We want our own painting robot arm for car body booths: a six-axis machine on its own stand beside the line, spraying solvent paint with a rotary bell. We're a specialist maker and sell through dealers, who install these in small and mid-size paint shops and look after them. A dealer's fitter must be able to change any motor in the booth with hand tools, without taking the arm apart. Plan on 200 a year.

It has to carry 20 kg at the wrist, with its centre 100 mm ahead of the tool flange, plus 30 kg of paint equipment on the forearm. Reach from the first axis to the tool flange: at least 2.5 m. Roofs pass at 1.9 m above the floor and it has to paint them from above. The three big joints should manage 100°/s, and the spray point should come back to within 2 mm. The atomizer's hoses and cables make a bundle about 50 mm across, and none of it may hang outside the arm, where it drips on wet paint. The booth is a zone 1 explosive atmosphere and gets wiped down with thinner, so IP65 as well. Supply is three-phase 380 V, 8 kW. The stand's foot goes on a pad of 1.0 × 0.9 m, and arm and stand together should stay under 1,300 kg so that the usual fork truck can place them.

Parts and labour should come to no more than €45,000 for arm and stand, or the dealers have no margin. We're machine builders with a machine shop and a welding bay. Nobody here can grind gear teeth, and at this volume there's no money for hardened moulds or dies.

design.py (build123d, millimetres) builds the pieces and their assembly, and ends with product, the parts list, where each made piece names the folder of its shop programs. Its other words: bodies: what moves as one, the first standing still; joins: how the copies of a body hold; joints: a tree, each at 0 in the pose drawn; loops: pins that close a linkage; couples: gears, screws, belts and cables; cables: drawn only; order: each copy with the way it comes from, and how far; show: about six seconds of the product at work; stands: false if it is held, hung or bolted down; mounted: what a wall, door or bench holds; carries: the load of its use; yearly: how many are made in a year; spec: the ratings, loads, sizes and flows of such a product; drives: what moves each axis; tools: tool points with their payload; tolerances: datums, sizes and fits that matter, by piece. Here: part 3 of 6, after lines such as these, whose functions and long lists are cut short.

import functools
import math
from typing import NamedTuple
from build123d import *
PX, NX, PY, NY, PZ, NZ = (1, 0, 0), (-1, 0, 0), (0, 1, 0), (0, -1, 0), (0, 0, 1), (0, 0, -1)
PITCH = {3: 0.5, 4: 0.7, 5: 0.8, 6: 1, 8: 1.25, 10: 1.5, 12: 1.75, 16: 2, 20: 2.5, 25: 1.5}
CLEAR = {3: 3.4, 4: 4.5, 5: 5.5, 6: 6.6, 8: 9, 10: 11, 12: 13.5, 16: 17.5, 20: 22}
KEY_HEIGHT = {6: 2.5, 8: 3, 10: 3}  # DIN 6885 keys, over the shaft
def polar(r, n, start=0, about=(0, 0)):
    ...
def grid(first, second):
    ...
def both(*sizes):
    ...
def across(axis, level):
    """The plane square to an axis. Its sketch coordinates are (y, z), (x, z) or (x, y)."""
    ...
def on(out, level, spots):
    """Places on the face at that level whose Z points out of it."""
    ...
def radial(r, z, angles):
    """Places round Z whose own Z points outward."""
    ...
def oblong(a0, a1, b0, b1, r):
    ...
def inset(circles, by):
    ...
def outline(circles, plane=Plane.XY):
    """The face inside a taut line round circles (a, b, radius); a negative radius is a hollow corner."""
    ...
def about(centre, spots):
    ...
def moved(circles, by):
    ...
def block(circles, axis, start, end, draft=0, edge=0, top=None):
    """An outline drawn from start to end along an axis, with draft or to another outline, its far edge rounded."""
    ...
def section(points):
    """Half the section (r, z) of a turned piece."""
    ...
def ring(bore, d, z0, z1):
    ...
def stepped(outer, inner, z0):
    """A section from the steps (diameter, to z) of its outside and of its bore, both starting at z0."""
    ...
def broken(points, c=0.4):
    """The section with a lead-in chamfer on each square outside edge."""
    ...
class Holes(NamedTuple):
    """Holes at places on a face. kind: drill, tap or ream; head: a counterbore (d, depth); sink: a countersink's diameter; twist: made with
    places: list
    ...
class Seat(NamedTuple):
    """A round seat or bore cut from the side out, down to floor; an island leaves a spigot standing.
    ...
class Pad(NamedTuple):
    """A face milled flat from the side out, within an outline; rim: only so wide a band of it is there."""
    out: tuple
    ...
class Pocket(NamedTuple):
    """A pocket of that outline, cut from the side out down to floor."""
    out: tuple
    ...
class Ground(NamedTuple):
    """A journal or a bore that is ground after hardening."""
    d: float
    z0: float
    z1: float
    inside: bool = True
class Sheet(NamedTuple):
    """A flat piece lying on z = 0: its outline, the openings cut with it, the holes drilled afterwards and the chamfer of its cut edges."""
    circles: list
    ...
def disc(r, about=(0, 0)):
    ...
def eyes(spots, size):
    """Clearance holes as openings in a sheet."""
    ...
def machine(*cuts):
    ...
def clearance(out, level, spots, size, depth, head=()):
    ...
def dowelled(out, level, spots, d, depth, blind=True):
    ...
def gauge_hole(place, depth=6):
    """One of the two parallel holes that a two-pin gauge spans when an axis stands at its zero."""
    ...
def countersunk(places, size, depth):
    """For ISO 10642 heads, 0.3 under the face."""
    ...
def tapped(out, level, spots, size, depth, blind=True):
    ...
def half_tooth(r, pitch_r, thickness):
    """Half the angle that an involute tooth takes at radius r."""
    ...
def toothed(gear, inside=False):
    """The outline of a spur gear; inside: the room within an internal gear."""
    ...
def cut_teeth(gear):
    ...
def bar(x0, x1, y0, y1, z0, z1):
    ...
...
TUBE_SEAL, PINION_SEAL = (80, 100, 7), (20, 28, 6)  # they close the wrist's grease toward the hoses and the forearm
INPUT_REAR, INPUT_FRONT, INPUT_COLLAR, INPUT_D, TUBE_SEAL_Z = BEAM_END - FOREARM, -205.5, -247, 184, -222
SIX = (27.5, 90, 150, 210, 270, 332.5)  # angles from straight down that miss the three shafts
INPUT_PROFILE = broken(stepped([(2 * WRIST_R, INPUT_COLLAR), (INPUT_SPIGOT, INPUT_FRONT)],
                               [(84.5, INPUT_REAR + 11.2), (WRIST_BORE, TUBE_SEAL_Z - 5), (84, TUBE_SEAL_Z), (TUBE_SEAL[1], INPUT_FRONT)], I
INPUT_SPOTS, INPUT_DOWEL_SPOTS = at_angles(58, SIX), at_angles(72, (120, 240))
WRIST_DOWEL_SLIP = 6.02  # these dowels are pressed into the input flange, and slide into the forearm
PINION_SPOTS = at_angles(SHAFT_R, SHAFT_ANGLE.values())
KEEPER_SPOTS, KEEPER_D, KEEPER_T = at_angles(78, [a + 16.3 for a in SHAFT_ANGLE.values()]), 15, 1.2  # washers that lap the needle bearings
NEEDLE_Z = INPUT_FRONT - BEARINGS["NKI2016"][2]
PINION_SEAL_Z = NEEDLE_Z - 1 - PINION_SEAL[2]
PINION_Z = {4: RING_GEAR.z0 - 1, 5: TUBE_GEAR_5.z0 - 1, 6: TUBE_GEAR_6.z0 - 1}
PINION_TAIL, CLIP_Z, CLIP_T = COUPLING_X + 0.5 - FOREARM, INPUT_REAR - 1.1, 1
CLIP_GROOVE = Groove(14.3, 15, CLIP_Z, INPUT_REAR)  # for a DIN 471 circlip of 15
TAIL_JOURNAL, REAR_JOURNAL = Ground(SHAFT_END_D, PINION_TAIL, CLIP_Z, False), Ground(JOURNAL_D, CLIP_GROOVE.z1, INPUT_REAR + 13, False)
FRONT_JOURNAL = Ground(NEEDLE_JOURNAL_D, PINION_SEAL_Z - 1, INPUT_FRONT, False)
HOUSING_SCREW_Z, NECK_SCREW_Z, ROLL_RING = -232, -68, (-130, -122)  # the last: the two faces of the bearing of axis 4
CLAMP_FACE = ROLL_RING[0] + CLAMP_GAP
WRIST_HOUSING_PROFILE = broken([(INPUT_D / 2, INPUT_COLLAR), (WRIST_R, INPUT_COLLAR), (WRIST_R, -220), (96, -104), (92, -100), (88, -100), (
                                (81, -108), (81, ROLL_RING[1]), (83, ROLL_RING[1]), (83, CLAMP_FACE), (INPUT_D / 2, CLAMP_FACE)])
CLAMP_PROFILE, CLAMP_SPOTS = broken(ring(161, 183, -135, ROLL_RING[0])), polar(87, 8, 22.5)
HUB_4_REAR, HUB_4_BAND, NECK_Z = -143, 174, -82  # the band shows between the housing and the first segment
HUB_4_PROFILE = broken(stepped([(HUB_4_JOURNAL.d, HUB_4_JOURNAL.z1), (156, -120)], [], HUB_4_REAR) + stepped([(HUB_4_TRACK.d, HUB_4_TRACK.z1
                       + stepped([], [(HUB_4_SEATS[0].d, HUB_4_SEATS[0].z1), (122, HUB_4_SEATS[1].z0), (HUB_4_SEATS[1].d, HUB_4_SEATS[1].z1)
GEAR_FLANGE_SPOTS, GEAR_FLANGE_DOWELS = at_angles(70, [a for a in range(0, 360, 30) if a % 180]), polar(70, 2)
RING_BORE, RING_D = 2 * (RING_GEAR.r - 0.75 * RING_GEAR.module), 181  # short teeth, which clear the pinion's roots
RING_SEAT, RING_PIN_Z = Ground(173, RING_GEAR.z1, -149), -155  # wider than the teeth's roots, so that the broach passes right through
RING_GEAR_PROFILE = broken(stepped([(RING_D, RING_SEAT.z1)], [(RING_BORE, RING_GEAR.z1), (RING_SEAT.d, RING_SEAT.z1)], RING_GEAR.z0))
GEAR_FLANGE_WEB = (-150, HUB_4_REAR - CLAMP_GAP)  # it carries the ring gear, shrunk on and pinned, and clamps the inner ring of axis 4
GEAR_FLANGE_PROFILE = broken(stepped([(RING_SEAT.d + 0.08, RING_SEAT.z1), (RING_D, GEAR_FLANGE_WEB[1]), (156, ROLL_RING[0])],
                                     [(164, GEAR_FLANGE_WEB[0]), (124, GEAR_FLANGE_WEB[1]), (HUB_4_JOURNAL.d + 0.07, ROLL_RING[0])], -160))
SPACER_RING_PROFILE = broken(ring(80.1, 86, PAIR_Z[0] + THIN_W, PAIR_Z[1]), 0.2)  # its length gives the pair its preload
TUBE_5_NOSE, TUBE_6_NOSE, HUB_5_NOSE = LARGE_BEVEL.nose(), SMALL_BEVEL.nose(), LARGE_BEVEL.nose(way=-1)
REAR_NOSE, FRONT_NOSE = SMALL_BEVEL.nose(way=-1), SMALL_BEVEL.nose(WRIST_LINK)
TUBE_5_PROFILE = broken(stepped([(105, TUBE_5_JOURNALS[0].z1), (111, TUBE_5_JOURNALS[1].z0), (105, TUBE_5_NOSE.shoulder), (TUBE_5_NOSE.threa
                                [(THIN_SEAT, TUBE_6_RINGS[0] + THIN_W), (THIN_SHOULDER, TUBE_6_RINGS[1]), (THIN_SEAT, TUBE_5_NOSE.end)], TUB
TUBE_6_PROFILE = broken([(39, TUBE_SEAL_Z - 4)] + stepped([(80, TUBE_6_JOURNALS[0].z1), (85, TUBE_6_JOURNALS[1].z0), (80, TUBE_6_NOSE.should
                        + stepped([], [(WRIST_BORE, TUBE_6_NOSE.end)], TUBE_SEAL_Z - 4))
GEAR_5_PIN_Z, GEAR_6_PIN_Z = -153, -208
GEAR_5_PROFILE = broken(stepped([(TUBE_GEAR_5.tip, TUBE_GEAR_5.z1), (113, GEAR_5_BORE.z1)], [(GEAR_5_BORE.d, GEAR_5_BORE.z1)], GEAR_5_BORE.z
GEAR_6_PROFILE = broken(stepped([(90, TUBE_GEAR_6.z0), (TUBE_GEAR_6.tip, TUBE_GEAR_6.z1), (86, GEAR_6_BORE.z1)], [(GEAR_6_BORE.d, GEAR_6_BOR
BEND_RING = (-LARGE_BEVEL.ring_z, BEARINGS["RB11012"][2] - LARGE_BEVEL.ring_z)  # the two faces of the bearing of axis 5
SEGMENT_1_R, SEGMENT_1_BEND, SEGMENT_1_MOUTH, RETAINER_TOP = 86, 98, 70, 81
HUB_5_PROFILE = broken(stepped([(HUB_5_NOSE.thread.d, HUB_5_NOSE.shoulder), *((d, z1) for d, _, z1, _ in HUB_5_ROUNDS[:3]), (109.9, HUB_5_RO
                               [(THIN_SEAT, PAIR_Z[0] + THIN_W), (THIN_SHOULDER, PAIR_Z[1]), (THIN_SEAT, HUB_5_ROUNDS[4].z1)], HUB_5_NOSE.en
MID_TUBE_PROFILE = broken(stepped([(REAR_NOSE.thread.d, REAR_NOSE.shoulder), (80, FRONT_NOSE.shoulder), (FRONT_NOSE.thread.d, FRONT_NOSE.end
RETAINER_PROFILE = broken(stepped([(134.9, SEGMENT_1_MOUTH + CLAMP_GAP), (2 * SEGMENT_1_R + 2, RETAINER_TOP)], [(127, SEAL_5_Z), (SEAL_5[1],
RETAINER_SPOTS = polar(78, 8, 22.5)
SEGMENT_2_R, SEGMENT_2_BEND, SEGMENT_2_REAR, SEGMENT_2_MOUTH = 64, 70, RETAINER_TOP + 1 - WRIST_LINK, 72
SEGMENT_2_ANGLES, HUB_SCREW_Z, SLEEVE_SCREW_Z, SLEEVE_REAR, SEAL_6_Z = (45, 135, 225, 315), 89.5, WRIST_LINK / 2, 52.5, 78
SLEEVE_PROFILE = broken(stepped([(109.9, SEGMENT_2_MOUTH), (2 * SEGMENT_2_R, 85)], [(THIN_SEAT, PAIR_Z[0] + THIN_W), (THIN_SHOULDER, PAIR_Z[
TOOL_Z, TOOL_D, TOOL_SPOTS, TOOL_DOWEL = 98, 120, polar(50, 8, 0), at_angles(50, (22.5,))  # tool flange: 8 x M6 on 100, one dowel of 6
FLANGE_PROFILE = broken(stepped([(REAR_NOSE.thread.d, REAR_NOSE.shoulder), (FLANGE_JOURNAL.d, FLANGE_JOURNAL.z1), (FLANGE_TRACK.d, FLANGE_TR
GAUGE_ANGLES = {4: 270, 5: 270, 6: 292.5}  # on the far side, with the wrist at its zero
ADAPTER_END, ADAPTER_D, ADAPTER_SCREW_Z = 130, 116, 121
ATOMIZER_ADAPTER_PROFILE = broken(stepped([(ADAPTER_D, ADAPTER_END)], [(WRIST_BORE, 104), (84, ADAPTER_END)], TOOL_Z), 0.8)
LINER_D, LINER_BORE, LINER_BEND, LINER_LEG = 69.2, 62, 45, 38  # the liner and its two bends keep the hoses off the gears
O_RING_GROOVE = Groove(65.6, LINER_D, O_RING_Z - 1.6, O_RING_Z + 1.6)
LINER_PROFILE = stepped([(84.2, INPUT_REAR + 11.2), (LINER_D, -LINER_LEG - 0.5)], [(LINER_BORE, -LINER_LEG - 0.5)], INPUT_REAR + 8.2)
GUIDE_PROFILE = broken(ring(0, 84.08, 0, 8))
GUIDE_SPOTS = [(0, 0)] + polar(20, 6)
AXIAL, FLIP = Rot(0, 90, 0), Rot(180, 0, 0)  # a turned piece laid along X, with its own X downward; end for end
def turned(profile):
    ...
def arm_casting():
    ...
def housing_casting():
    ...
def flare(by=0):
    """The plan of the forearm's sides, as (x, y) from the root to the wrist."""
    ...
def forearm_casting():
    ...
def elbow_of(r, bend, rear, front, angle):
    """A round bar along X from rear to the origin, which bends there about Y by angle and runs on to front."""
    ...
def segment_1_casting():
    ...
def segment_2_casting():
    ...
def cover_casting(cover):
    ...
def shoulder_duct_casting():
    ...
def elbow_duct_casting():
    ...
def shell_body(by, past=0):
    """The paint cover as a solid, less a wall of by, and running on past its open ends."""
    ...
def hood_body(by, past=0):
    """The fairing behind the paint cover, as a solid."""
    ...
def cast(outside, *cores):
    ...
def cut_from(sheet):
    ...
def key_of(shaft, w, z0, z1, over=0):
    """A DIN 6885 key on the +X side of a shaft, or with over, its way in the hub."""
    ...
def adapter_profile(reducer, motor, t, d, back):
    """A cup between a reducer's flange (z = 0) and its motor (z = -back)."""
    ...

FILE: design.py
def adapter_holes(reducer, motor, t, back, grease_r):
    floor = back + reducer.flange_to - reducer.length - 2
    return [clearance(PZ, 0, reducer.case_spots, reducer.case_bolt, t), tapped(NZ, -back, motor.spots, motor.bolt, floor, False), tapped(NZ, -back, polar(grease_r, 2, 90), PLUG_D, floor, False)]


BACK_2, BACK_3 = OUTPUT_2_Y - REDUCER_2.flange_to - MOTOR_2_Y, CASE_3_Y - MOTOR_3_Y
SHOULDER_ADAPTER_PROFILE = adapter_profile(REDUCER_2, MAIN_MOTOR, ADAPTER_2_T, ADAPTER_2_D, BACK_2)
SHOULDER_ADAPTER_HOLES = adapter_holes(REDUCER_2, MAIN_MOTOR, ADAPTER_2_T, BACK_2, GREASE_2_R)
ELBOW_ADAPTER_PROFILE = adapter_profile(REDUCER_3, ELBOW_MOTOR, ADAPTER_3_T, ADAPTER_3_D - 0.1, BACK_3)
ELBOW_ADAPTER_HOLES = adapter_holes(REDUCER_3, ELBOW_MOTOR, ADAPTER_3_T, BACK_3, GREASE_3_R)


def make_shoulder_adapter():
    with BuildPart() as piece:
        revolve(section(SHOULDER_ADAPTER_PROFILE), Axis.Z)
        machine(*SHOULDER_ADAPTER_HOLES)
    return piece.part


def finished(cover):
    with BuildPart() as piece:
        cast(*cover_casting(cover))
        machine(cover.face, cover.holes)
    return piece.part


def make_turret_cover():
    return finished(HUMP)


def make_turret_gasket():
    return cut_from(HUMP.gasket)


def make_name_plate():
    return cut_from(NAME_PLATE)


def make_shoulder_cover():
    return finished(MOTOR_2_COVER)


def make_shoulder_gasket():
    return cut_from(MOTOR_2_COVER.gasket)


def duct_cuts(pad, lid, centre, seal):
    return [Pad(PY, lid.level, lid.flange, lid.rim + lid.wall, COVER_STOCK), lid.threads, Pad(NY, DUCT_Y, pad, stock=COVER_STOCK),
            Seat(NY, DUCT_Y + 1, DUCT_Y - ARM_NEAR + seal[2] + 6, seal[0], (centre,), island=seal[0] - 2 * TRACK_WALL + 0.08, open=True, fit=True)]


def track_faces(seal):
    """The ground outside and bore of a seal's ring, from its nose to the duct."""
    nose = ARM_NEAR - seal[2] - TRACK_PAST
    return Ground(seal[0], nose + 3, DUCT_Y + 1, False), Ground(seal[0] - 2 * TRACK_WALL, nose, DUCT_Y + 1)


def track_profile(seal):
    outside, bore = track_faces(seal)
    return broken([(outside.d / 2 - 1, bore.z0), (outside.d / 2, outside.z0), (outside.d / 2, outside.z1), (bore.d / 2, bore.z1), (bore.d / 2, bore.z0)], 0.8)


def make_shoulder_seal_ring():
    return turned(track_profile(SEAL_2))


def make_elbow_seal_ring():
    return turned(track_profile(SEAL_3))


DUCT_HOLES = clearance(PY, DUCT_Y + 8, DUCT_SPOTS, 6, 8)
SHOULDER_DUCT_CUTS = [*duct_cuts(DUCT_PAD, DUCT_LID, SHOULDER, SEAL_2), DUCT_HOLES, dowelled(NY, DUCT_Y, DUCT_DOWELS, 6.02, 8, False)]
DUCT_GASKET = Sheet(inset(DUCT_PAD, 2), GASKET_T, [DUCT_WINDOW, *eyes(DUCT_SPOTS + DUCT_DOWELS, 6)])


def make_shoulder_duct():
    with BuildPart() as piece:
        cast(*shoulder_duct_casting())
        machine(*SHOULDER_DUCT_CUTS)
    return piece.part


def make_duct_gasket():
    return cut_from(DUCT_GASKET)


def make_shoulder_lid():
    return finished(DUCT_LID)


def make_shoulder_lid_gasket():
    return cut_from(DUCT_LID.gasket)


# ---------------------------------------------------------------- Pieces: lower arm
ELBOW_AT, HUB_Y = (LOWER_ARM, 0), ARM_NEAR + 1
ARM_HOLES_2 = clearance(PY, WEB_2_Y + STOCK, REDUCER_2.output_spots, 16, WEB_2_Y + 3 * STOCK - OUTPUT_2_Y, (31, STOCK))
ARM_HOLES_3 = clearance(PY, WEB_3_Y + STOCK, about(ELBOW_AT, REDUCER_3.output_spots), 12, WEB_3_Y + STOCK - OUTPUT_3_Y, (25, STOCK))
ARM_CLAMP_THREADS, ARM_EARTH_THREAD = (Holes(on(PY, WEB_2_Y + STOCK, spots), size, depth, "tap", True, (d, STOCK))
                                       for spots, size, depth, d in ((grid((ARM_CLAMP_X,), both(CLAMP_REACH)), 6, 15.5, 17), ([ARM_EARTH_AT], 5, 14, 40)))
ARM_DOWEL_HOLES = [dowelled(NY, face, about(centre, reducer.dowel_spots), LINK_DOWEL_D, LINK_DOWEL_L / 2)  # in one set-up with the pilots
                   for reducer, centre, face in ((REDUCER_2, (0, 0), OUTPUT_2_Y), (REDUCER_3, ELBOW_AT, OUTPUT_3_Y))]
ARM_HOLDER_HOLES = countersunk(on(NY, BEAM_FAR, grid(ARM_HOLDERS, HOLDER_SCREWS)), 5, ARM_WALL)
ARM_GAUGES = [gauge_hole(on(NX, 4 - HUB_R, [(ZERO_2_AT[1], ZERO_2_Z)])[0], 8), gauge_hole(on(PX, LOWER_ARM + ELBOW_HUB_R - 1, [(ZERO_3_Y[0], 0)])[0])]
ARM_CUTS = [
    Seat(NY, OUTPUT_2_Y, 2 * STOCK + 1, REDUCER_2.carrier + 0.05, fit=True, mouth=2 * STOCK),
    Pad(NY, ARM_FAR - 1, disc(ELBOW_HUB_R - 2, ELBOW_AT), 40),
    Seat(NY, OUTPUT_3_Y, 8, REDUCER_3.carrier + 0.05, (ELBOW_AT,), fit=True, mouth=OUTPUT_3_Y - ARM_FAR + 1),
    Pad(NY, WINDOW_Y, WINDOW_PAD), tapped(NY, WINDOW_Y, GUARD.spots, 5, 12),
    Pad(PY, HUB_Y, disc(HUB_R - 4), 46), Seat(PY, HUB_Y - SEAL_2[2], SEAL_2[2], SEAL_2[1], cored=SEAL_2[1] - 10, fit=True, mouth=SEAL_2[2]),
    Pad(PY, HUB_Y, disc(ELBOW_HUB_R - 3, ELBOW_AT), 38), Seat(PY, HUB_Y - SEAL_3[2], SEAL_3[2], SEAL_3[1], (ELBOW_AT,), cored=SEAL_3[1] - 10, fit=True, mouth=SEAL_3[2]),
    ARM_HOLES_2, ARM_HOLES_3, *ARM_DOWEL_HOLES, ARM_CLAMP_THREADS, ARM_EARTH_THREAD, ARM_HOLDER_HOLES]
WINDOW_SHEET = Sheet(GUARD.flange, WINDOW_T, eyes(GUARD.spots, 5))
WINDOW_GASKET = Sheet(inset(WINDOW_PAD, 1), GASKET_T, [ARM_WINDOW, *eyes(GUARD.spots, 5)])


def make_lower_arm():
    with BuildPart() as piece:
        cast(*arm_casting())
        machine(*ARM_CUTS, *ARM_GAUGES)
    return piece.part


def make_window_plate():
    return cut_from(WINDOW_SHEET)


def make_window_gasket():
    return cut_from(WINDOW_GASKET)


def make_arm_guard():
    return finished(GUARD)


# ---------------------------------------------------------------- Pieces: elbow housing and wrist drive
CASE_DOWELS, JACK_SPOTS = grid(both(116), (75,)), grid(both(116), (-5,))  # between housing and gear case; threads that push the forearm off the case
JUNCTION_HOLES = countersunk(on(PY, HOUSING_W, JUNCTION_SPOTS), 5, HOUSING_WALL)
HOUSING_HOLDER_HOLES = countersunk(on(PZ, HOUSING_TOP - 2, about((TUBE_AT[0], HOUSING_HOLDER_Y), grid(HOLDER_SCREWS, (0,)))), 5, HOUSING_TOP - 2 - TUBE_AT[1] - HOLDER_H)
HOUSING_JIG_HOLES = [HOUSING_HOLDER_HOLES, gauge_hole(Pos(0, ZERO_3_Y[1], HOUSING_TOP - 2.5))]
PROCESS_THREAD = tapped(PZ, HOOD_PAD_Z, [PROCESS_PORT], 25, 21, False)  # M25 x 1.5 gland

HOUSING_CUTS = [
    Pad(PY, HOUSING_W, disc(HOUSING_R - 14), 22), Pad(PY, HOUSING_W, disc(TUBE_FLANGE / 2 + 2, TUBE_AT), 32),
    Seat(PY, CASE_3_Y - ADAPTER_3_T, HOUSING_W - CASE_3_Y + ADAPTER_3_T, REDUCER_3.flange + 0.1, cored=ADAPTER_3_D - 2 * STOCK, rough=REDUCER_3.flange - 4),
    Seat(PY, CASE_3_Y - ADAPTER_3_T - 27, 27, ADAPTER_3_D, cored=ADAPTER_3_D - 2 * STOCK, fit=True, mouth=27),
    tapped(PY, CASE_3_Y - ADAPTER_3_T, REDUCER_3.case_spots, 10, 20),
    Seat(PY, HOUSING_W - 3.5, 3.5, TUBE_SPIGOT, (TUBE_AT,), cored=TUBE_BORE, fit=True, mouth=3.5), tapped(PY, HOUSING_W, TUBE_FLANGE_SPOTS, 6, 14), dowelled(PY, HOUSING_W, TUBE_FLANGE_DOWEL, 6, 9),
    Pocket(PY, HATCH_Y, STOCK + 1, inset(HATCH, -2)), tapped(PY, HATCH_Y, HATCH_SPOTS, 5, 7.2), JUNCTION_HOLES,
    Pad(NY, -HOUSING_W, inset(MOTOR_3_COVER.flange, -2), 24), MOTOR_3_COVER.threads,
    Pad(NY, -HOUSING_W, inset(SERVICE, -2), 24), tapped(NY, -HOUSING_W, SERVICE_SPOTS, 5, 9),
    Pad(PX, HOUSING_FRONT, inset(FRONT_OUTLINE, -3)), tapped(PX, HOUSING_FRONT, ROOT_SPOTS, 10, 18), tapped(PX, HOUSING_FRONT, LOW_SPOTS, 8, 18),
    dowelled(PX, HOUSING_FRONT, CASE_DOWELS, 8, 13),
    Pad(PZ, HOOD_PAD_Z, oblong(138, HOUSING_FRONT + 3, -72, 72, 3)), tapped(PZ, HOOD_PAD_Z, HOOD_POST_SPOTS, 6, 12), tapped(PZ, HOOD_PAD_Z, SOLENOID_SPOTS, 5, 12),
    Holes(on(PZ, HOOD_PAD_Z, [SOLENOID_PORT]), SOLENOID_PORT_D, 21), PROCESS_THREAD]


def make_elbow_housing():
    with BuildPart() as piece:
        cast(*housing_casting())
        machine(*HOUSING_CUTS, *HOUSING_JIG_HOLES)
    return piece.part


def make_elbow_adapter():
    with BuildPart() as piece:
        revolve(section(ELBOW_ADAPTER_PROFILE), Axis.Z)
        machine(*ELBOW_ADAPTER_HOLES)
    return piece.part


def make_elbow_cover():
    return finished(MOTOR_3_COVER)


def make_elbow_gasket():
    return cut_from(MOTOR_3_COVER.gasket)


HATCH_SHEET = Sheet(HATCH, HATCH_T, eyes(HATCH_SPOTS, 5), [dowelled(PZ, HATCH_T, [EXHAUST_AT], 16, HATCH_T, False)])
HATCH_GASKET = Sheet(HATCH, GASKET_T, [HATCH_OPENING, *eyes(HATCH_SPOTS, 5)])

SERVICE_SHEET = Sheet(SERVICE, HATCH_T, eyes(SERVICE_SPOTS, 5))
SERVICE_GASKET = Sheet(SERVICE, GASKET_T, [SERVICE_OPENING, *eyes(SERVICE_SPOTS, 5)])
SOLENOID_FOOT = moved(oblong(-25, 25, -63, 63, 4), SOLENOID_PORT)
SOLENOID_GASKET = Sheet(SOLENOID_FOOT, GASKET_T, [disc(SOLENOID_PORT_D / 2, SOLENOID_PORT), *eyes(SOLENOID_SPOTS, 5)])


def make_service_plate():
    return cut_from(SERVICE_SHEET)


def make_service_gasket():
    return cut_from(SERVICE_GASKET)


def make_solenoid_gasket():
    return cut_from(SOLENOID_GASKET)


def make_hatch():
    return cut_from(HATCH_SHEET)


def make_hatch_gasket():
    return cut_from(HATCH_GASKET)


def on_tube(spots):
    return [(a - TUBE_AT[0], TUBE_AT[1] - b) for a, b in spots]


TUBE_L = DUCT_Y - HOUSING_W
ELBOW_TUBE_PROFILE = broken(stepped([(TUBE_SPIGOT - 0.05, 0), (TUBE_FLANGE, 10), (TUBE_D, TUBE_L)], [(TUBE_BORE, TUBE_L)], -3), 0.8)
ELBOW_TUBE_HOLES = [clearance(PZ, 10, on_tube(TUBE_FLANGE_SPOTS), 6, 10), tapped(PZ, TUBE_L, on_tube(TUBE_SPOTS), 5, 14),
                    dowelled(PZ, TUBE_L, on_tube(TUBE_DOWELS), 6, 9), dowelled(NZ, 0, on_tube(TUBE_FLANGE_DOWEL), 6.02, 10, False)]
TEARDROP_HOLES = clearance(PY, TEARDROP_LID.level, TUBE_SPOTS, 5, TEARDROP_LID.level - DUCT_Y, (10, 8.5))
ELBOW_DUCT_CUTS = [*duct_cuts(disc(TUBE_D / 2 + 1, TUBE_AT), TEARDROP_LID, (0, 0), SEAL_3), TEARDROP_HOLES, dowelled(NY, DUCT_Y, TUBE_DOWELS, 6.02, 9)]


def make_elbow_tube():
    with BuildPart() as piece:
        revolve(section(ELBOW_TUBE_PROFILE), Axis.Z)
        machine(*ELBOW_TUBE_HOLES)
    return piece.part


def make_elbow_duct():
    with BuildPart() as piece:
        cast(*elbow_duct_casting())
        machine(*ELBOW_DUCT_CUTS)
    return piece.part


def make_elbow_lid():
    return finished(TEARDROP_LID)


def make_elbow_lid_gasket():
    return cut_from(TEARDROP_LID.gasket)


CASE_DEPTH, CASE_T = CASE_FRONT - CASE_FLOOR, CASE_FRONT - HOUSING_FRONT
SHAFTS, IDLERS, MOTORS = (list(spots.values()) for spots in (SHAFT_AT, IDLER_AT, MOTOR_AT))
GEARBOX_HOLES = clearance(PX, CASE_FLOOR, [spot for motor in MOTORS for spot in about(motor, GEARBOX_SPOTS)], 6, CASE_FLOOR - HOUSING_FRONT, (11, 6.5))
FLOAT_DEPTH = BEARINGS["6903"][2] + FLOAT_ROOM
GEAR_CASE_CUTS = [
    Seat(PX, CASE_FLOOR, CASE_DEPTH, IDLER.tip + 6, IDLERS), Seat(PX, CASE_FLOOR, CASE_DEPTH, 86, MOTORS), Seat(PX, CASE_FLOOR, CASE_DEPTH, DRIVE_GEAR.tip + 6, SHAFTS),
    Seat(PX, HOUSING_FRONT, CASE_FLOOR - HOUSING_FRONT, GEARBOX_PILOT + 0.04, MOTORS, fit=True),
    Seat(PX, CASE_FLOOR - FLOAT_DEPTH, FLOAT_DEPTH, FLOAT_SEAT, SHAFTS, fit=True, mouth=FLOAT_DEPTH), Seat(PX, CASE_FLOOR - FLOAT_DEPTH - 1, 1, 25, SHAFTS),
    Seat(PX, HOUSING_FRONT + BULKHEAD_T, CASE_T - BULKHEAD_T, HOSE_PORT_D, (HOSE_PORT,)),
    dowelled(PX, CASE_FLOOR, IDLERS, IDLER_PIN_D - 0.02, CASE_FLOOR - HOUSING_FRONT, False), GEARBOX_HOLES,
    clearance(PX, CASE_FRONT, ROOT_SPOTS, 10, CASE_T), clearance(PX, CASE_FRONT, LOW_SPOTS, 8, CASE_T), dowelled(PX, CASE_FRONT, CASE_DOWELS, 8.02, CASE_T, False)]

BULKHEAD_THREADS = tapped(NX, HOUSING_FRONT, BULKHEAD_SPOTS, 25, BULKHEAD_T + 1)  # M25 x 1.5 glands
GREASE_CASE = [tapped(NZ, -272, [(GEAR_MID, 0)], PLUG_D, 15, False), tapped(NY, -HOUSING_W, [(GEAR_MID, -178)], PLUG_D, 17, False)]  # to drain and to fill


def make_gear_case():
    with BuildPart() as piece:
        extrude(outline(FRONT_OUTLINE, across("X", HOUSING_FRONT)), CASE_T, dir=PX)
        chamfer(piece.faces().filter_by(Axis.X).edges(), EDGE_BREAK)
        machine(*GEAR_CASE_CUTS, BULKHEAD_THREADS, *GREASE_CASE)
    return piece.part


def make_drive_gear():
    with BuildPart() as piece:
        revolve(section(DRIVE_GEAR_PROFILE), Axis.Z)
        cut_teeth(DRIVE_GEAR)
        add(key_of(GEARBOX_SHAFT, KEY_W, 0, DRIVE_GEAR_L, 0.3), mode=Mode.SUBTRACT)
    return piece.part


def make_idler():
    with BuildPart() as piece:
        revolve(section(IDLER_PROFILE), Axis.Z)
        cut_teeth(IDLER)
    return piece.part


def make_idler_pin():
    with BuildPart() as piece:
        revolve(section(IDLER_PIN_PROFILE), Axis.Z)
    return piece.part


KEY_FLOOR = GEARBOX_SHAFT / 2 + KEY_HEIGHT[KEY_W] - KEY_W
KEY_SEAT = Pocket(PX, KEY_FLOOR, KEY_W, [(0, GEAR_MID + way * (KEY_L - KEY_W) / 2, KEY_W / 2) for way in (1, -1)])


def make_drive_shaft():
    with BuildPart() as piece:
        revolve(section(DRIVE_SHAFT_PROFILE), Axis.Z)
        machine(KEY_SEAT)
    return piece.part


# ---------------------------------------------------------------- Pieces: forearm and its covers
def from_down(spots):
    """Spots of a turned piece that lies along X, as (y, z)."""
    return [(b, -a) for a, b in spots]


def on_sides(y, spots, size, depth, blind):
    return [tapped(out, sum(out) * y, spots, size, depth, blind) for out in (PY, NY)]


ROOT_FACE, ROOT_SEAT = ROOT_FRONT + 3, ROOT_FRONT - 2
ROOT_HOLES = {out: [clearance(out, level, spots, size, ROOT_FACE - CASE_FRONT) for spots, size in ((ROOT_SPOTS, 10), (LOW_SPOTS, 8))] for out, level in ((NX, CASE_FRONT), (PX, ROOT_SEAT))}
ROOT_SEATS = [Pocket(out, sum(out) * y, height, oblong(ROOT_SEAT, ROOT_SEAT + 22, *span, 9)) for out in (PY, NY) for y, height, span in ((104, 35, (-74, 131)), (62, 70, (-290, -228)))]  # under the screw heads
WRIST_HOLES = clearance(PX, BEAM_END, from_down(INPUT_SPOTS), 8, END_WALL)
TROUGH_DRAIN = Holes([Pos(565, 0, -116.3) * Rot(0, 167.3, 0)], PLUG_D, BEAM_WALL, "tap")
FOREARM_CUTS = [
    Pad(NX, CASE_FRONT, inset(FRONT_OUTLINE, 2)),
    Holes(on(NX, CASE_FRONT, SHAFTS), 25, ROOT_FRONT + 4 - CASE_FRONT), Seat(NX, CASE_FRONT + SHAFT_SEAL[2], SHAFT_SEAL[2], SHAFT_SEAL[1], SHAFTS, cored=25, fit=True, mouth=SHAFT_SEAL[2]),
    dowelled(NX, CASE_FRONT, IDLERS, IDLER_PIN_D + 0.04, 8), tapped(NX, CASE_FRONT, JACK_SPOTS, 8, ROOT_FACE - CASE_FRONT, False), *ROOT_HOLES[NX],
    Pad(PX, BEAM_END, disc(WRIST_R + 2), WRIST_R + 2 - HOSE_PORT_D / 2), Holes(on(PX, BEAM_END, SHAFTS), 25, END_WALL), WRIST_HOLES, dowelled(PX, BEAM_END, from_down(INPUT_DOWEL_SPOTS), WRIST_DOWEL_SLIP, 9),
    *ROOT_SEATS,
    Pocket(PZ, BEAM_TOP, STOCK + 1, oblong(DECK[0][0] - 10, DECK[1][0] + 10, -BEAM_W - 12, BEAM_W + 12, 9)), tapped(PZ, BEAM_TOP, DECK_SPOTS, 6, 14),
    *on_sides(BEAM_W, SHELL_SPOTS + PANEL_SPOTS[:3], 5, 12, True), *on_sides(BEAM_W, PANEL_SPOTS[3:], 5, BEAM_WALL, False), *on_sides(ROOT_W, ROOT_SIDE_SPOTS + ROOT_PANEL_SPOTS, 5, 11, True)]


def make_forearm():
    with BuildPart() as piece:
        cast(*forearm_casting())
        machine(*FOREARM_CUTS, TROUGH_DRAIN)
    return piece.part


DECK_SHEET = Sheet(DECK, DECK_T, eyes(DECK_SPOTS, 6), [tapped(PZ, DECK_T, CHANGER_SPOTS + PUMP_SPOTS + REGULATOR_SPOTS, 6, DECK_T, False)])


def make_deck():
    return cut_from(DECK_SHEET)


def cover_holes(spots, root_spots, t, out=PY):
    return [clearance(out, sum(out) * (y + t), where, 5, t) for y, where in ((BEAM_W, spots), (ROOT_W, root_spots))]


SHELL_HOLES = {out: cover_holes(SHELL_SPOTS, ROOT_SIDE_SPOTS, SHELL_T, out) for out in (PY, NY)}
PANEL_HOLES = {out: cover_holes(PANEL_SPOTS, ROOT_PANEL_SPOTS, PANEL_T, out) for out in (PY, NY)}
HOOD_HOLES = clearance(PZ, HOOD_ROWS[-1][2], HOOD_POST_SPOTS, 6, SHELL_T)


@functools.cache
def make_left_shell():
    with BuildPart() as piece:
        add(shell_body(0))
        add(shell_body(SHELL_T, 5), mode=Mode.SUBTRACT)
        split(bisect_by=across("Y", SHELL_GAP / 2), keep=Keep.BOTTOM)
        split(bisect_by=across("X", CASE_FRONT + SEAM), keep=Keep.TOP)
        machine(*SHELL_HOLES[PY])
    return piece.part


def make_right_shell():
    with BuildPart() as piece:
        add(mirror(make_left_shell(), Plane.XZ, mode=Mode.PRIVATE))
    return piece.part


def panel_plan():
    """The side panel from above: its inside lies on the forearm's flare."""
    (x0, y0), (x1, _), (x2, y2), (x3, _) = flare()
    shift = PANEL_T * math.tan(math.atan2(y0 - y2, x2 - x1) / 2)
    return [(x0, y0, 0), (x1, y0, PANEL_BEND), (x2, y2, PANEL_BEND + PANEL_T), (x3, y2, 0),
            (x3, y2 + PANEL_T, 0), (x2 + shift, y2 + PANEL_T, PANEL_BEND), (x1 + shift, y0 + PANEL_T, PANEL_BEND + PANEL_T), (x0, y0 + PANEL_T, 0)]


PANEL_SIDE = [(CASE_FRONT, -SEAM), (CASE_FRONT, PANEL_EDGE[0]), (ROOT_FRONT + 6, PANEL_EDGE[0]), (CREASE_X, PANEL_EDGE[1]), (SHELL_END, PANEL_EDGE[2]), (SHELL_END, -SEAM)]


@functools.cache
def make_left_panel():
    with BuildSketch(across("Z", PANEL_EDGE[0])) as plan:
        Polygon(*[(x, y) for x, y, _ in panel_plan()], align=None)
        for x, y, r in panel_plan():
            if r:
                fillet(plan.vertices().sort_by_distance((x, y, 0))[0], r)
    with BuildSketch(across("Y", 0)) as side:
        Polygon(*PANEL_SIDE, align=None)
    with BuildPart() as piece:
        extrude(plan.sketch, -PANEL_EDGE[0], dir=PZ)
        extrude(side.sketch, 2 * ROOT_W, dir=PY, mode=Mode.INTERSECT)
        machine(*PANEL_HOLES[PY])
    return piece.part


def make_right_panel():
    with BuildPart() as piece:
        add(mirror(make_left_panel(), Plane.XZ, mode=Mode.PRIVATE))
    return piece.part


def make_hood():
    with BuildPart() as piece:
        add(hood_body(0))
        add(hood_body(SHELL_T, 5), mode=Mode.SUBTRACT)
        split(bisect_by=across("Z", HOOD_PAD_Z + SEAM), keep=Keep.TOP)
        split(bisect_by=across("X", HOOD_REAR), keep=Keep.TOP)
        machine(HOOD_HOLES)
    return piece.part


# ---------------------------------------------------------------- Pieces: wrist
def cross_pins(d, z, wall, angles=PIN_ANGLES):
    """Holes for pins that are a light drive fit."""
    return Holes(radial(d / 2, z, angles), PIN_D - 0.01, wall + 0.2, "ream")


def wrist_gauge(axis, r, z, frame=Pos(), depth=5):
    return gauge_hole(frame * radial(r, z, (GAUGE_ANGLES[axis],))[0], depth)


def bend_plugs(r, bend, angle, wall):
    """To fill and to vent the room of the bevel gears: one on each side of a segment, at the middle of its bend."""
    half = math.radians(abs(angle) / 2)
    middle = (bend * (math.sin(half) - math.tan(half)), math.copysign(bend * (1 - math.cos(half)), -angle))
    return [tapped(out, sum(out) * r, [middle], PLUG_D, wall + 0.2, False) for out in (PY, NY)]


def radial_threads(d, z, angles, depth, blind=True):
    return Holes(radial(d / 2, z, angles), 5, depth, "tap", blind)


def along_x(frame, holes):
    return holes._replace(places=[frame * AXIAL * place for place in holes.places])


KEEPER_THREADS = tapped(PZ, INPUT_FRONT, KEEPER_SPOTS, 5, 11)
INPUT_CUTS = [
    Holes(on(NZ, INPUT_REAR, PINION_SPOTS), 25, INPUT_FRONT - INPUT_REAR), Seat(NZ, REAR_JOURNAL.z1, BEARINGS["3002"][2], BEARING_SEAT, PINION_SPOTS, cored=25, fit=True, mouth=BEARINGS["3002"][2]),
    tapped(NZ, INPUT_REAR, INPUT_SPOTS, 8, 16), dowelled(NZ, INPUT_REAR, INPUT_DOWEL_SPOTS, 6, 9),
    Seat(PZ, NEEDLE_Z, INPUT_FRONT - NEEDLE_Z, BEARING_SEAT, PINION_SPOTS, cored=25, fit=True, mouth=INPUT_FRONT - NEEDLE_Z),
    Seat(PZ, PINION_SEAL_Z, NEEDLE_Z - PINION_SEAL_Z, PINION_SEAL[1], PINION_SPOTS, cored=25, fit=True), KEEPER_THREADS]
INPUT_JIG_HOLES = [radial_threads(INPUT_D, HOUSING_SCREW_Z, SIX, 11)]
HOUSING_SCREW_HOLES = countersunk(radial(WRIST_R, HOUSING_SCREW_Z, SIX), 5, WRIST_R - INPUT_D / 2 + 0.2)
GREASE_WRIST = Holes(radial(100.2, -196, (180,)), PLUG_D, 8.6, "tap")
WRIST_DRAIN = Holes(radial(97.6, -141, (20,)), PLUG_D, 5.9, "tap")
WRIST_HOUSING_HOLES = [HOUSING_SCREW_HOLES, tapped(NZ, CLAMP_FACE, CLAMP_SPOTS, 4, 9), GREASE_WRIST, WRIST_DRAIN, wrist_gauge(4, 96.5, -115)]
CLAMP_HOLES = clearance(NZ, -135, CLAMP_SPOTS, 4, 5)
NECK_ANGLES = (30, 90, 150, 210, 270, 330)
HUB_4_HOLES = [radial_threads(150, NECK_SCREW_Z, NECK_ANGLES, 10.2, False), tapped(NZ, HUB_4_REAR, GEAR_FLANGE_SPOTS, 4, 7), dowelled(NZ, HUB_4_REAR, GEAR_FLANGE_DOWELS, 4, 6.5),
               wrist_gauge(4, HUB_4_BAND / 2, -90)]
WEB_T = GEAR_FLANGE_WEB[1] - GEAR_FLANGE_WEB[0]
GEAR_FLANGE_HOLES = [clearance(NZ, GEAR_FLANGE_WEB[0], GEAR_FLANGE_SPOTS, 4, WEB_T), dowelled(NZ, GEAR_FLANGE_WEB[0], GEAR_FLANGE_DOWELS, 4, WEB_T, False), cross_pins(RING_SEAT.d + 0.08, RING_PIN_Z, 4.6)]
RING_PINS = cross_pins(RING_D, RING_PIN_Z, 4)


def make_input_flange():
    with BuildPart() as piece:
        revolve(section(INPUT_PROFILE), Axis.Z)
        machine(*INPUT_CUTS, *INPUT_JIG_HOLES)
    return piece.part


def pinion_gear(axis):
    return PINION._replace(z0=PINION_Z[axis], z1=PINION_Z[axis] + PINION.z1)


def pinion_profile(axis):
    gear = pinion_gear(axis)
    steps = [(TAIL_JOURNAL.d, CLIP_Z), (REAR_JOURNAL.d, REAR_JOURNAL.z1), (19.5, FRONT_JOURNAL.z0), (FRONT_JOURNAL.d, FRONT_JOURNAL.z1), (21.5, gear.z0), (gear.tip, gear.z1)]
    return broken(stepped(steps, [(0, gear.z1)], PINION_TAIL))


def pinion_shaft(axis):
    with BuildPart() as piece:
        revolve(section(pinion_profile(axis)), Axis.Z)
        machine(CLIP_GROOVE)
        cut_teeth(pinion_gear(axis))
    return piece.part


def make_pinion_shaft_4():
    return pinion_shaft(4)


def make_pinion_shaft_5():
    return pinion_shaft(5)


def make_pinion_shaft_6():
    return pinion_shaft(6)


def make_wrist_housing():
    with BuildPart() as piece:
        revolve(section(WRIST_HOUSING_PROFILE), Axis.Z)
        machine(*WRIST_HOUSING_HOLES)
    return piece.part


def make_clamp_ring():
    with BuildPart() as piece:
        revolve(section(CLAMP_PROFILE), Axis.Z)
        machine(CLAMP_HOLES)
    return piece.part


def make_ring_gear():
    with BuildPart() as piece:
        revolve(section(RING_GEAR_PROFILE), Axis.Z)
        extrude(across("Z", RING_GEAR.z0) * toothed(RING_GEAR, inside=True), RING_GEAR.z1 - RING_GEAR.z0, dir=PZ, mode=Mode.SUBTRACT)
        machine(RING_PINS)
    return piece.part


def make_gear_flange():
    with BuildPart() as piece:
        revolve(section(GEAR_FLANGE_PROFILE), Axis.Z)
        machine(*GEAR_FLANGE_HOLES)
    return piece.part


def make_roll_hub():
    with BuildPart() as piece:
        revolve(section(HUB_4_PROFILE), Axis.Z)
        machine(*HUB_4_HOLES)
    return piece.part


def make_small_shim():
    return cut_from(SMALL_SHIM)


def make_large_shim():
    return cut_from(LARGE_SHIM)


def make_bearing_spacer():
    return turned(SPACER_RING_PROFILE)


GEAR_5_PINS, GEAR_6_PINS = cross_pins(113, GEAR_5_PIN_Z, 4), cross_pins(90, GEAR_6_PIN_Z, 5)
TUBE_5_PINS = [cross_pins(105, GEAR_5_PIN_Z, 7), cross_pins(105, LARGE_BEVEL.pin_z, 4.5)]
TUBE_6_PINS = [cross_pins(80, z, 5) for z in (GEAR_6_PIN_Z, SMALL_BEVEL.pin_z)]
HUB_5_HOLES = [cross_pins(105, -LARGE_BEVEL.pin_z, 4.5), radial_threads(110, HUB_SCREW_Z, SEGMENT_2_ANGLES, 7.2, False),
               Holes(radial(105 / 2, -SMALL_BEVEL.pin_z, SEGMENT_2_ANGLES), 5, 4.7)]  # the last let the rear pins of the middle tube through
MID_TUBE_PINS = [cross_pins(80, z, 5) for z in (-SMALL_BEVEL.pin_z, WRIST_LINK + SMALL_BEVEL.pin_z)]


def make_outer_tube():
    with BuildPart() as piece:
        revolve(section(TUBE_5_PROFILE), Axis.Z)
        machine(TUBE_5_NOSE.relief, *TUBE_5_PINS)
    return piece.part


def make_inner_tube():
    with BuildPart() as piece:
        revolve(section(TUBE_6_PROFILE), Axis.Z)
        machine(TUBE_6_NOSE.relief, *TUBE_6_PINS)
    return piece.part


def make_outer_tube_gear():
    with BuildPart() as piece:
        revolve(section(GEAR_5_PROFILE), Axis.Z)
        cut_teeth(TUBE_GEAR_5)
        machine(GEAR_5_PINS)
    return piece.part


def make_inner_tube_gear():
    with BuildPart() as piece:
        revolve(section(GEAR_6_PROFILE), Axis.Z)
        cut_teeth(TUBE_GEAR_6)
        machine(GEAR_6_PINS)
    return piece.part


def bevel_gap(bevel):
    """Half a tooth gap on the back cone, as (across, height) from over the tip to the middle of its round root."""
    r = bevel.cone * math.tan(math.radians(90 - OBLIQUE / 2))
    spots = []
    for height in (bevel.addendum + 0.6, 0, -bevel.addendum - 0.2):
        a = math.pi * bevel.module / 2 / r - half_tooth(r + height, r, math.pi * bevel.module / 2 - bevel.backlash)
        spots.append(((r + height) * math.sin(a), (r + height) * math.cos(a) - r))
    return spots + [(0, -bevel.dedendum)]


def bevel_pins(bevel):
    return cross_pins(bevel.hub, bevel.pin_z, (bevel.hub - bevel.journal) / 2)


def bevel_gear(bevel):
    sections = []
    for scale in (0.75, 1.13):
        left, right = ([Vector(bevel.spot(h, scale)[0], way * t * scale, bevel.spot(h, scale)[1]) for t, h in bevel_gap(bevel)] for way in (1, -1))
        sections.append(Face(Wire([Edge.make_three_point_arc(*left[:3]), Edge.make_three_point_arc(left[2], left[3], right[2]), Edge.make_three_point_arc(*right[2::-1]), Edge.make_line(right[0], left[0])])))
    with BuildPart() as gap:
        loft(sections, ruled=True)
    with BuildPart() as piece:
        revolve(section(bevel.profile), Axis.Z)
        with PolarLocations(0, bevel.teeth, 180 / bevel.teeth):
            add(gap.part, mode=Mode.SUBTRACT)
        machine(bevel.relief, bevel_pins(bevel))
    return piece.part


def make_large_bevel():
    return bevel_gear(LARGE_BEVEL)


def make_small_bevel():
    return bevel_gear(SMALL_BEVEL)


def machine_slanted(frame, cuts):
    """Cuts that are given in a slanted frame."""
    for cutter in (cutter for cut in cuts for cutter in cut.cutters()):
        add(frame * cutter, mode=Mode.SUBTRACT)


BEND_1, BEND_2 = Rot(0, OBLIQUE, 0), Rot(0, -OBLIQUE, 0)
NECK_HOLES = along_x(Pos(), countersunk(radial(SEGMENT_1_R, NECK_SCREW_Z, NECK_ANGLES), 5, 14.2))
SEGMENT_1_REAR_CUTS = [Pad(NX, NECK_Z, disc(SEGMENT_1_R), 14), Seat(NX, -51, -51 - NECK_Z, 150.12, cored=144, fit=True, mouth=-51 - NECK_Z)]
SEGMENT_1_MOUTH_CUTS = [Pad(PX, SEGMENT_1_MOUTH, disc(SEGMENT_1_R), 22), Seat(PX, BEND_RING[0], SEGMENT_1_MOUTH - BEND_RING[0], BEARINGS["RB11012"][1], cored=121, fit=True, mouth=SEGMENT_1_MOUTH - BEND_RING[0]),
                        Seat(PX, 44, BEND_RING[0] - 44, 127, cored=121), tapped(PX, SEGMENT_1_MOUTH, from_down(RETAINER_SPOTS), 5, 12.5)]
SEGMENT_1_PLUGS = bend_plugs(SEGMENT_1_R, SEGMENT_1_BEND, OBLIQUE, 14)
SEGMENT_1_HOLES = [NECK_HOLES, *SEGMENT_1_PLUGS, wrist_gauge(5, SEGMENT_1_R, 63, BEND_1 * AXIAL)]


def make_first_segment():
    with BuildPart() as piece:
        cast(*segment_1_casting())
        machine(*SEGMENT_1_REAR_CUTS, *SEGMENT_1_HOLES)
        machine_slanted(BEND_1, SEGMENT_1_MOUTH_CUTS)
    return piece.part


RETAINER_HOLES = clearance(PZ, RETAINER_TOP, RETAINER_SPOTS, 5, RETAINER_TOP - SEGMENT_1_MOUTH, (10, 5.5))

def make_bearing_retainer():
    with BuildPart() as piece:
        revolve(section(RETAINER_PROFILE), Axis.Z)
        machine(RETAINER_HOLES)
    return piece.part


def make_middle_hub():
    with BuildPart() as piece:
        revolve(section(HUB_5_PROFILE), Axis.Z)
        machine(HUB_5_NOSE.relief, *HUB_5_HOLES)
    return piece.part


def make_middle_tube():
    with BuildPart() as piece:
        revolve(section(MID_TUBE_PROFILE), Axis.Z)
        machine(REAR_NOSE.relief, FRONT_NOSE.relief, *MID_TUBE_PINS)
    return piece.part


SEGMENT_2_REAR_CUTS = [Pad(NX, SEGMENT_2_REAR, disc(SEGMENT_2_R), 12), Seat(NX, SEGMENT_2_REAR + 15, 15, 110, cored=104, fit=True, mouth=15)]
SEGMENT_2_MOUTH_CUTS = [Pad(PX, SEGMENT_2_MOUTH, disc(SEGMENT_2_R), 12), Seat(PX, SEGMENT_2_MOUTH - 20, 20, 110, cored=104, fit=True, mouth=20)]
SEGMENT_2_HOLES = [along_x(frame, countersunk(radial(SEGMENT_2_R, z, SEGMENT_2_ANGLES), 5, 12.2)) for frame, z in ((Pos(), HUB_SCREW_Z - WRIST_LINK), (BEND_2, SLEEVE_SCREW_Z))]
SEGMENT_2_PLUGS = bend_plugs(SEGMENT_2_R, SEGMENT_2_BEND, -OBLIQUE, 12)
SEGMENT_2_JIG_HOLES = [*SEGMENT_2_HOLES, *SEGMENT_2_PLUGS, wrist_gauge(5, SEGMENT_2_R, SEGMENT_2_REAR + 6, AXIAL), wrist_gauge(6, SEGMENT_2_R, SEGMENT_2_MOUTH - 7, BEND_2 * AXIAL)]


def make_second_segment():
    with BuildPart() as piece:
        cast(*segment_2_casting())
        machine(*SEGMENT_2_REAR_CUTS, *SEGMENT_2_JIG_HOLES)
        machine_slanted(BEND_2, SEGMENT_2_MOUTH_CUTS)
    return piece.part


SLEEVE_HOLES = radial_threads(110, SLEEVE_SCREW_Z, SEGMENT_2_ANGLES, 9.7, False)
FLANGE_HOLES = [cross_pins(80, -SMALL_BEVEL.pin_z, 5), tapped(PZ, TOOL_Z, TOOL_SPOTS, 6, 12, False), dowelled(PZ, TOOL_Z, TOOL_DOWEL, 6, 8), wrist_gauge(6, TOOL_D / 2, TOOL_Z - 6)]
ATOMIZER_ANGLES = (67.5, 157.5, 247.5, 337.5)
ADAPTER_HOLES = [clearance(PZ, ADAPTER_END, TOOL_SPOTS, 6, ADAPTER_END - TOOL_Z, (11, 22)), dowelled(NZ, TOOL_Z, TOOL_DOWEL, 6, 9),
                 countersunk(radial(ADAPTER_D / 2, ADAPTER_SCREW_Z, ATOMIZER_ANGLES), 5, 16.2)]


def make_flange_sleeve():
    with BuildPart() as piece:
        revolve(section(SLEEVE_PROFILE), Axis.Z)
        machine(SLEEVE_HOLES)
    return piece.part


def make_tool_flange():
    with BuildPart() as piece:
        revolve(section(FLANGE_PROFILE), Axis.Z)
        machine(REAR_NOSE.relief, *FLANGE_HOLES)
    return piece.part


def make_atomizer_adapter():
    with BuildPart() as piece:
        revolve(section(ATOMIZER_ADAPTER_PROFILE), Axis.Z)
        machine(*ADAPTER_HOLES)
    return piece.part


def make_liner():
    with BuildPart() as piece:
        revolve(section(LINER_PROFILE), Axis.Z)
    return piece.part


BEND_LEGS = (AXIAL * FLIP, BEND_1 * AXIAL)


def make_liner_bend():
    """Its two ends lie on O-rings in the turning bores on each side of a bend, which carry it round with the segment."""
    with BuildPart() as piece:
        add(elbow_of(LINER_D / 2, LINER_BEND, -LINER_LEG, LINER_LEG, OBLIQUE))
        add(elbow_of(LINER_BORE / 2, LINER_BEND, -LINER_LEG - 1, LINER_LEG + 1, OBLIQUE), mode=Mode.SUBTRACT)
        for leg in BEND_LEGS:
            machine_slanted(leg, [O_RING_GROOVE])
    return piece.part


GUIDE_HOLES = Holes(on(PZ, 8, GUIDE_SPOTS), 12, 8)


def make_hose_guide():
    with BuildPart() as piece:
        revolve(section(GUIDE_PROFILE), Axis.Z)
        machine(GUIDE_HOLES)
    return piece.part


# ---------------------------------------------------------------- Bought parts, to their catalogue sizes
NORMS = {"Cap screw": "ISO4762", "Button screw": "ISO7380", "Countersunk screw": "ISO10642", "Hexagon bolt": "ISO4017",
         "Nut": "ISO4032", "Washer": "ISO7089", "Dowel": "ISO2338", "Standoff": "STANDOFF"}
CAP_HEAD = {3: 5.5, 4: 7, 5: 8.5, 6: 10, 8: 13, 10: 16, 12: 18, 16: 24}
CAP_KEY = {3: 2.5, 4: 3, 5: 4, 6: 5, 8: 6, 10: 8, 12: 10, 16: 14}
WASHER = {12: (24, 2.5), 16: (30, 3), 20: (37, 3)}
BUTTON_HEAD, SMALL_KEY = {3: 5.7, 4: 7.6, 5: 9.5, 6: 10.5}, {3: 2, 4: 2.5, 5: 3, 6: 4}


def hexagon(af, z0, z1):
    with BuildSketch(Plane.XY.offset(z0)) as flats:
        RegularPolygon(af / 2, 6, major_radius=False)
    return Solid.extrude(flats.sketch.face(), (0, 0, z1 - z0))


def make_standard(name):
    """A screw, nut, washer, dowel or standoff by its name."""
    kind, size = name.rsplit(" ", 1)
    d, length = (*map(int, size.lstrip("M").split("x")), 0)[:2]
    r, c = d / 2, min(0.6, 0.12 * d)
    shank = [(0, -length), (r - c, -length), (r, c - length)]
    with BuildPart() as part:
        if kind == "Cap screw":
            head = CAP_HEAD[d] / 2
            revolve(section([*shank, (r, 0), (head, 0), (head, 0.9 * d), (0.9 * head, d), (0, d)]), Axis.Z)
            add(hexagon(CAP_KEY[d], 0.45 * d, d), mode=Mode.SUBTRACT)
        elif kind == "Button screw":
            head = BUTTON_HEAD[d] / 2
            with BuildSketch(Plane.XZ) as dome:
                with BuildLine():
                    Polyline((0.42 * head, 0.55 * d), (0, 0.55 * d), *shank, (r, 0), (head, 0), (head, 0.12 * d))
                    ThreePointArc((head, 0.12 * d), (0.75 * head, 0.38 * d), (0.42 * head, 0.55 * d))
                make_face()
            revolve(dome.sketch, Axis.Z)
            add(hexagon(SMALL_KEY[d], 0.2 * d, d), mode=Mode.SUBTRACT)
        elif kind == "Countersunk screw":
            revolve(section([*shank, (r, -0.62 * d), (1.12 * d, 0), (0, 0)]), Axis.Z)
            add(hexagon(SMALL_KEY[d], -0.44 * d, 0), mode=Mode.SUBTRACT)
        elif kind == "Hexagon bolt":
            revolve(section([*shank, (r, 0), (0, 0)]), Axis.Z)
            add(hexagon(1.5 * d, 0, 0.625 * d))
        elif kind == "Nut":
            add(hexagon(1.5 * d, 0, 0.9 * d))
            Hole(r)
        elif kind == "Washer":
            revolve(section(ring(d + 1, WASHER[d][0], 0, WASHER[d][1])), Axis.Z)
        elif kind == "Dowel":
            revolve(section(broken(ring(0, d, 0, length), 0.1 * d)), Axis.Z)
        else:
            revolve(section(ring(d, 4.2, 0, length)), Axis.Z)
    return part.part


def threads_of(*sets):
    """The tapped holes of a bought unit, as product lists them."""
    return [{"male": False, "d": holes.d, "pitch": PITCH[holes.d], "from": xyz(place), "to": xyz(place * Pos(0, 0, -holes.depth))} for holes in sets for place in holes.places]


def xyz(place):
    return [round(v, 3) for v in place.position]


def make_stator(motor):
    pilot = 3 if motor.square < 100 else 4
    with BuildPart() as part:
        add(block(motor.plan, "Z", -motor.flange, 0))
        revolve(section(broken(stepped([(motor.square - 2, 0), (motor.pilot, pilot)], [(0, pilot)], -motor.stator))), Axis.Z)
        revolve(section(stepped([(0.6 * motor.shaft + 0.1, 11.95 - motor.stator), (0.56 * motor.square + 1, 0.05 - motor.flange), (motor.shaft + 3.1, pilot)], [(0, pilot)], -motor.stator)), Axis.Z, mode=Mode.SUBTRACT)
        machine(motor_holes(motor))
    return part.part


def motor_holes(motor):
    return clearance(NZ, -motor.flange, motor.spots, motor.bolt, motor.flange)


def make_rotor(motor):
    with BuildPart() as part:
        revolve(section(broken(stepped([(0.6 * motor.shaft, 12 - motor.stator), (0.56 * motor.square, -motor.flange), (motor.shaft + 3, 3), (motor.shaft, motor.shaft_l)], [(0, motor.shaft_l)], -motor.brake - 10))), Axis.Z)
        add(key_of(motor.shaft, motor.key, 9, motor.shaft_l - 3))
        machine(shaft_thread(motor))
    return part.part


def shaft_thread(motor):
    return tapped(PZ, motor.shaft_l, [(0, 0)], 8 if motor.shaft > 20 else 6, 19)


def plug(place, d, length):
    """A keyed round plug whose mouth is at place."""
    with BuildPart() as part:
        revolve(section(stepped([(0.8 * d, -9), (d, 0)], [(0, 0)], -length)), Axis.Z)
        add(bar(0, d / 2 + 1, -1, 1, -9, 0))
    return place * part.part


def make_brake(motor):
    with BuildPart() as part:
        revolve(section(broken(ring(0.6 * motor.shaft + 1, 0.8 * motor.square, -motor.brake, -motor.stator), 1.5)), Axis.Z)
        if motor.square > 100:
            add(plug(motor.plugs[0], 0.16 * motor.square, 0.1 * motor.square + 6))
    return part.part


def make_encoder(motor):
    with BuildPart() as part:
        revolve(section(broken(stepped([(0.62 * motor.square, -motor.brake)], [(0, -motor.brake - 11), (0.6 * motor.shaft + 1, -motor.brake)], -motor.length), 2)), Axis.Z)
        for place in motor.plugs[motor.square > 100:]:
            add(plug(place, 16, 0.19 * motor.square + 6 if motor.square > 100 else 11))
    return part.part


def waist(reducer, play):
    """The steps of a reducer's carrier up to its front flange: its rear flange and the cycloid discs between the two."""
    return [(reducer.carrier + 2 * play, -0.62 * reducer.length + play / 2), (reducer.carrier - 16 + 2 * play, -0.32 * reducer.length - play / 2)]


def make_reducer_case(reducer):
    hollow = reducer is REDUCER_1
    rear = -120 if hollow else 5 - reducer.length
    with BuildPart() as part:
        revolve(section(broken(stepped([(reducer.case, -reducer.flange_to), (reducer.flange, -reducer.flange_from), (reducer.case, -8)],
                                       [(200.1, -108)] * hollow + waist(reducer, 0.1) + [(reducer.carrier + 0.2, -8)], rear), 0.8)), Axis.Z)
        machine(case_holes(reducer))
    return part.part


def case_holes(reducer):
    return clearance(PZ, -reducer.flange_from, reducer.case_spots, reducer.case_bolt, reducer.flange_to - reducer.flange_from)


def output_threads(reducer):
    return tapped(PZ, 0, reducer.output_spots, reducer.output_bolt, 1.75 * reducer.output_bolt + 1)


def make_reducer_carrier(reducer):
    """With the three spur gears of its eccentric shafts, whose teeth are not drawn."""
    bore = [(reducer.bore, 0)] if reducer is REDUCER_1 else [(reducer.bore, -30), (0, 0)]
    planet = 0.14 * reducer.carrier
    with BuildPart() as part:
        revolve(section(broken(stepped(waist(reducer, 0) + [(reducer.carrier, 0)], bore, 12 - reducer.length), 0.8)), Axis.Z)
        for spot in polar(reducer.bore / 2 - 0.5 + planet, 3):
            add(block(disc(planet, spot), "Z", -reducer.length, 12 - reducer.length))
        machine(output_threads(reducer), dowelled(PZ, 0, [(x, -y) for x, y in reducer.dowel_spots], LINK_DOWEL_D, LINK_DOWEL_L / 2 + 1))
        if reducer is REDUCER_1:
            machine(Holes(on(PZ, 0, [DRAIN_1_AT]), PLUG_D, reducer.length))  # the way of the grease through a crank's bearings
    return part.part


INPUT_GEAR_END = 7


def make_input_gear(reducer, motor):
    """Keyed on the motor's shaft, and drawn against its end by a centre bolt."""
    end = motor.shaft_l + INPUT_GEAR_END
    with BuildPart() as part:
        revolve(section(broken(stepped([(reducer.bore - 2, end)], [(motor.shaft, motor.shaft_l), (CLEAR[8], end)], 6))), Axis.Z)
        add(key_of(motor.shaft, motor.key, 0, motor.shaft_l, 0.3), mode=Mode.SUBTRACT)
    return part.part


CENTRE_THREADS = tapped(PZ, CENTRE_WHEEL.z0, CENTRE_SPOTS, 8, 12)


def make_centre_gear():
    with BuildPart() as part:
        revolve(section(broken(stepped([(REDUCER_1.bore - 2, 106), (210, 107.95), (200, 120.05), (210, CENTRE_WHEEL.z0), (149.95, 134)], [(112, 134)], 60))), Axis.Z)
        machine(CENTRE_THREADS)
    return part.part


GEARBOX_THREADS = [tapped(PZ, 0, GEARBOX_SPOTS, 6, 13), tapped(NZ, -GEARBOX_L, WRIST_MOTOR.spots, 6, 14)]


def make_gearbox_case():
    with BuildPart() as part:
        add(block(WRIST_MOTOR.plan, "Z", -GEARBOX_L, 20 - GEARBOX_L))
        revolve(section(broken(stepped([(GEARBOX_D, 0), (GEARBOX_PILOT, 5)], [(0, 5)], 10 - GEARBOX_L))), Axis.Z)
        revolve(section(stepped([(WRIST_MOTOR.pilot + 0.05, 4 - GEARBOX_L), (36, -46.05), (52.1, -21.95), (25.1, 5)], [(0, 5)], -GEARBOX_L)), Axis.Z, mode=Mode.SUBTRACT)
        machine(*GEARBOX_THREADS, Holes(on(PY, GEARBOX_D / 2, about((0, -GEARBOX_L), [GEARBOX_CLAMP])), 6, GEARBOX_D / 2))
    return part.part


def make_gearbox_output():
    with BuildPart() as part:
        revolve(section(broken(stepped([(52, -22), (25, GEAR_MID - DRIVE_GEAR_L / 2 - HOUSING_FRONT), (GEARBOX_SHAFT, GEARBOX_SHAFT_L)], [(0, GEARBOX_SHAFT_L)], -46))), Axis.Z)
        add(key_of(GEARBOX_SHAFT, KEY_W, GEARBOX_SHAFT_L - KEY_L - 2, GEARBOX_SHAFT_L - 2))
    return part.part


def make_gearbox_input():
    end = GEARBOX_L - 46.5
    with BuildPart() as part:
        revolve(section(broken(stepped([(34, end)], [(WRIST_MOTOR.shaft, WRIST_MOTOR.shaft_l + 1), (0, end)], 6))), Axis.Z)
        add(key_of(WRIST_MOTOR.shaft, WRIST_MOTOR.key, 0, WRIST_MOTOR.shaft_l, 0.3), mode=Mode.SUBTRACT)
        add(bar(-20, 0, -0.6, 0.6, 0, WRIST_MOTOR.shaft_l), mode=Mode.SUBTRACT)
        screw = on(PY, 3, [GEARBOX_CLAMP])[0]
        add(screw * block(disc(3.7), "Z", 0, 17), mode=Mode.SUBTRACT)
        add(screw * make_standard("Cap screw M4x8"))
    return part.part


def make_ring(number, outer):
    bore, d, width = BEARINGS[number]
    middle = bore + (0.323 if number == "6903" else 0.42) * (d - bore)
    return turned(broken(ring(middle + 0.6, d, 0, width), 0.3) if outer else ring(bore, middle, 0, width))


def make_lip_seal(bore, d, width):
    r = bore / 2
    return turned([(d / 2, 0), (d / 2, width), (r + 1.2, width), (r - 0.15, 0.35 * width), (r - 0.15, 0.25 * width), (r + 1.2, 0), (r + 2.5, 0), (r + 2.5, 0.6 * width), (d / 2 - 1.5, 0.6 * width), (d / 2 - 1.5, 0)])


def make_key():
    return block([(0, way * (KEY_L - KEY_W) / 2, KEY_W / 2) for way in (1, -1)], "X", 0, KEY_W)
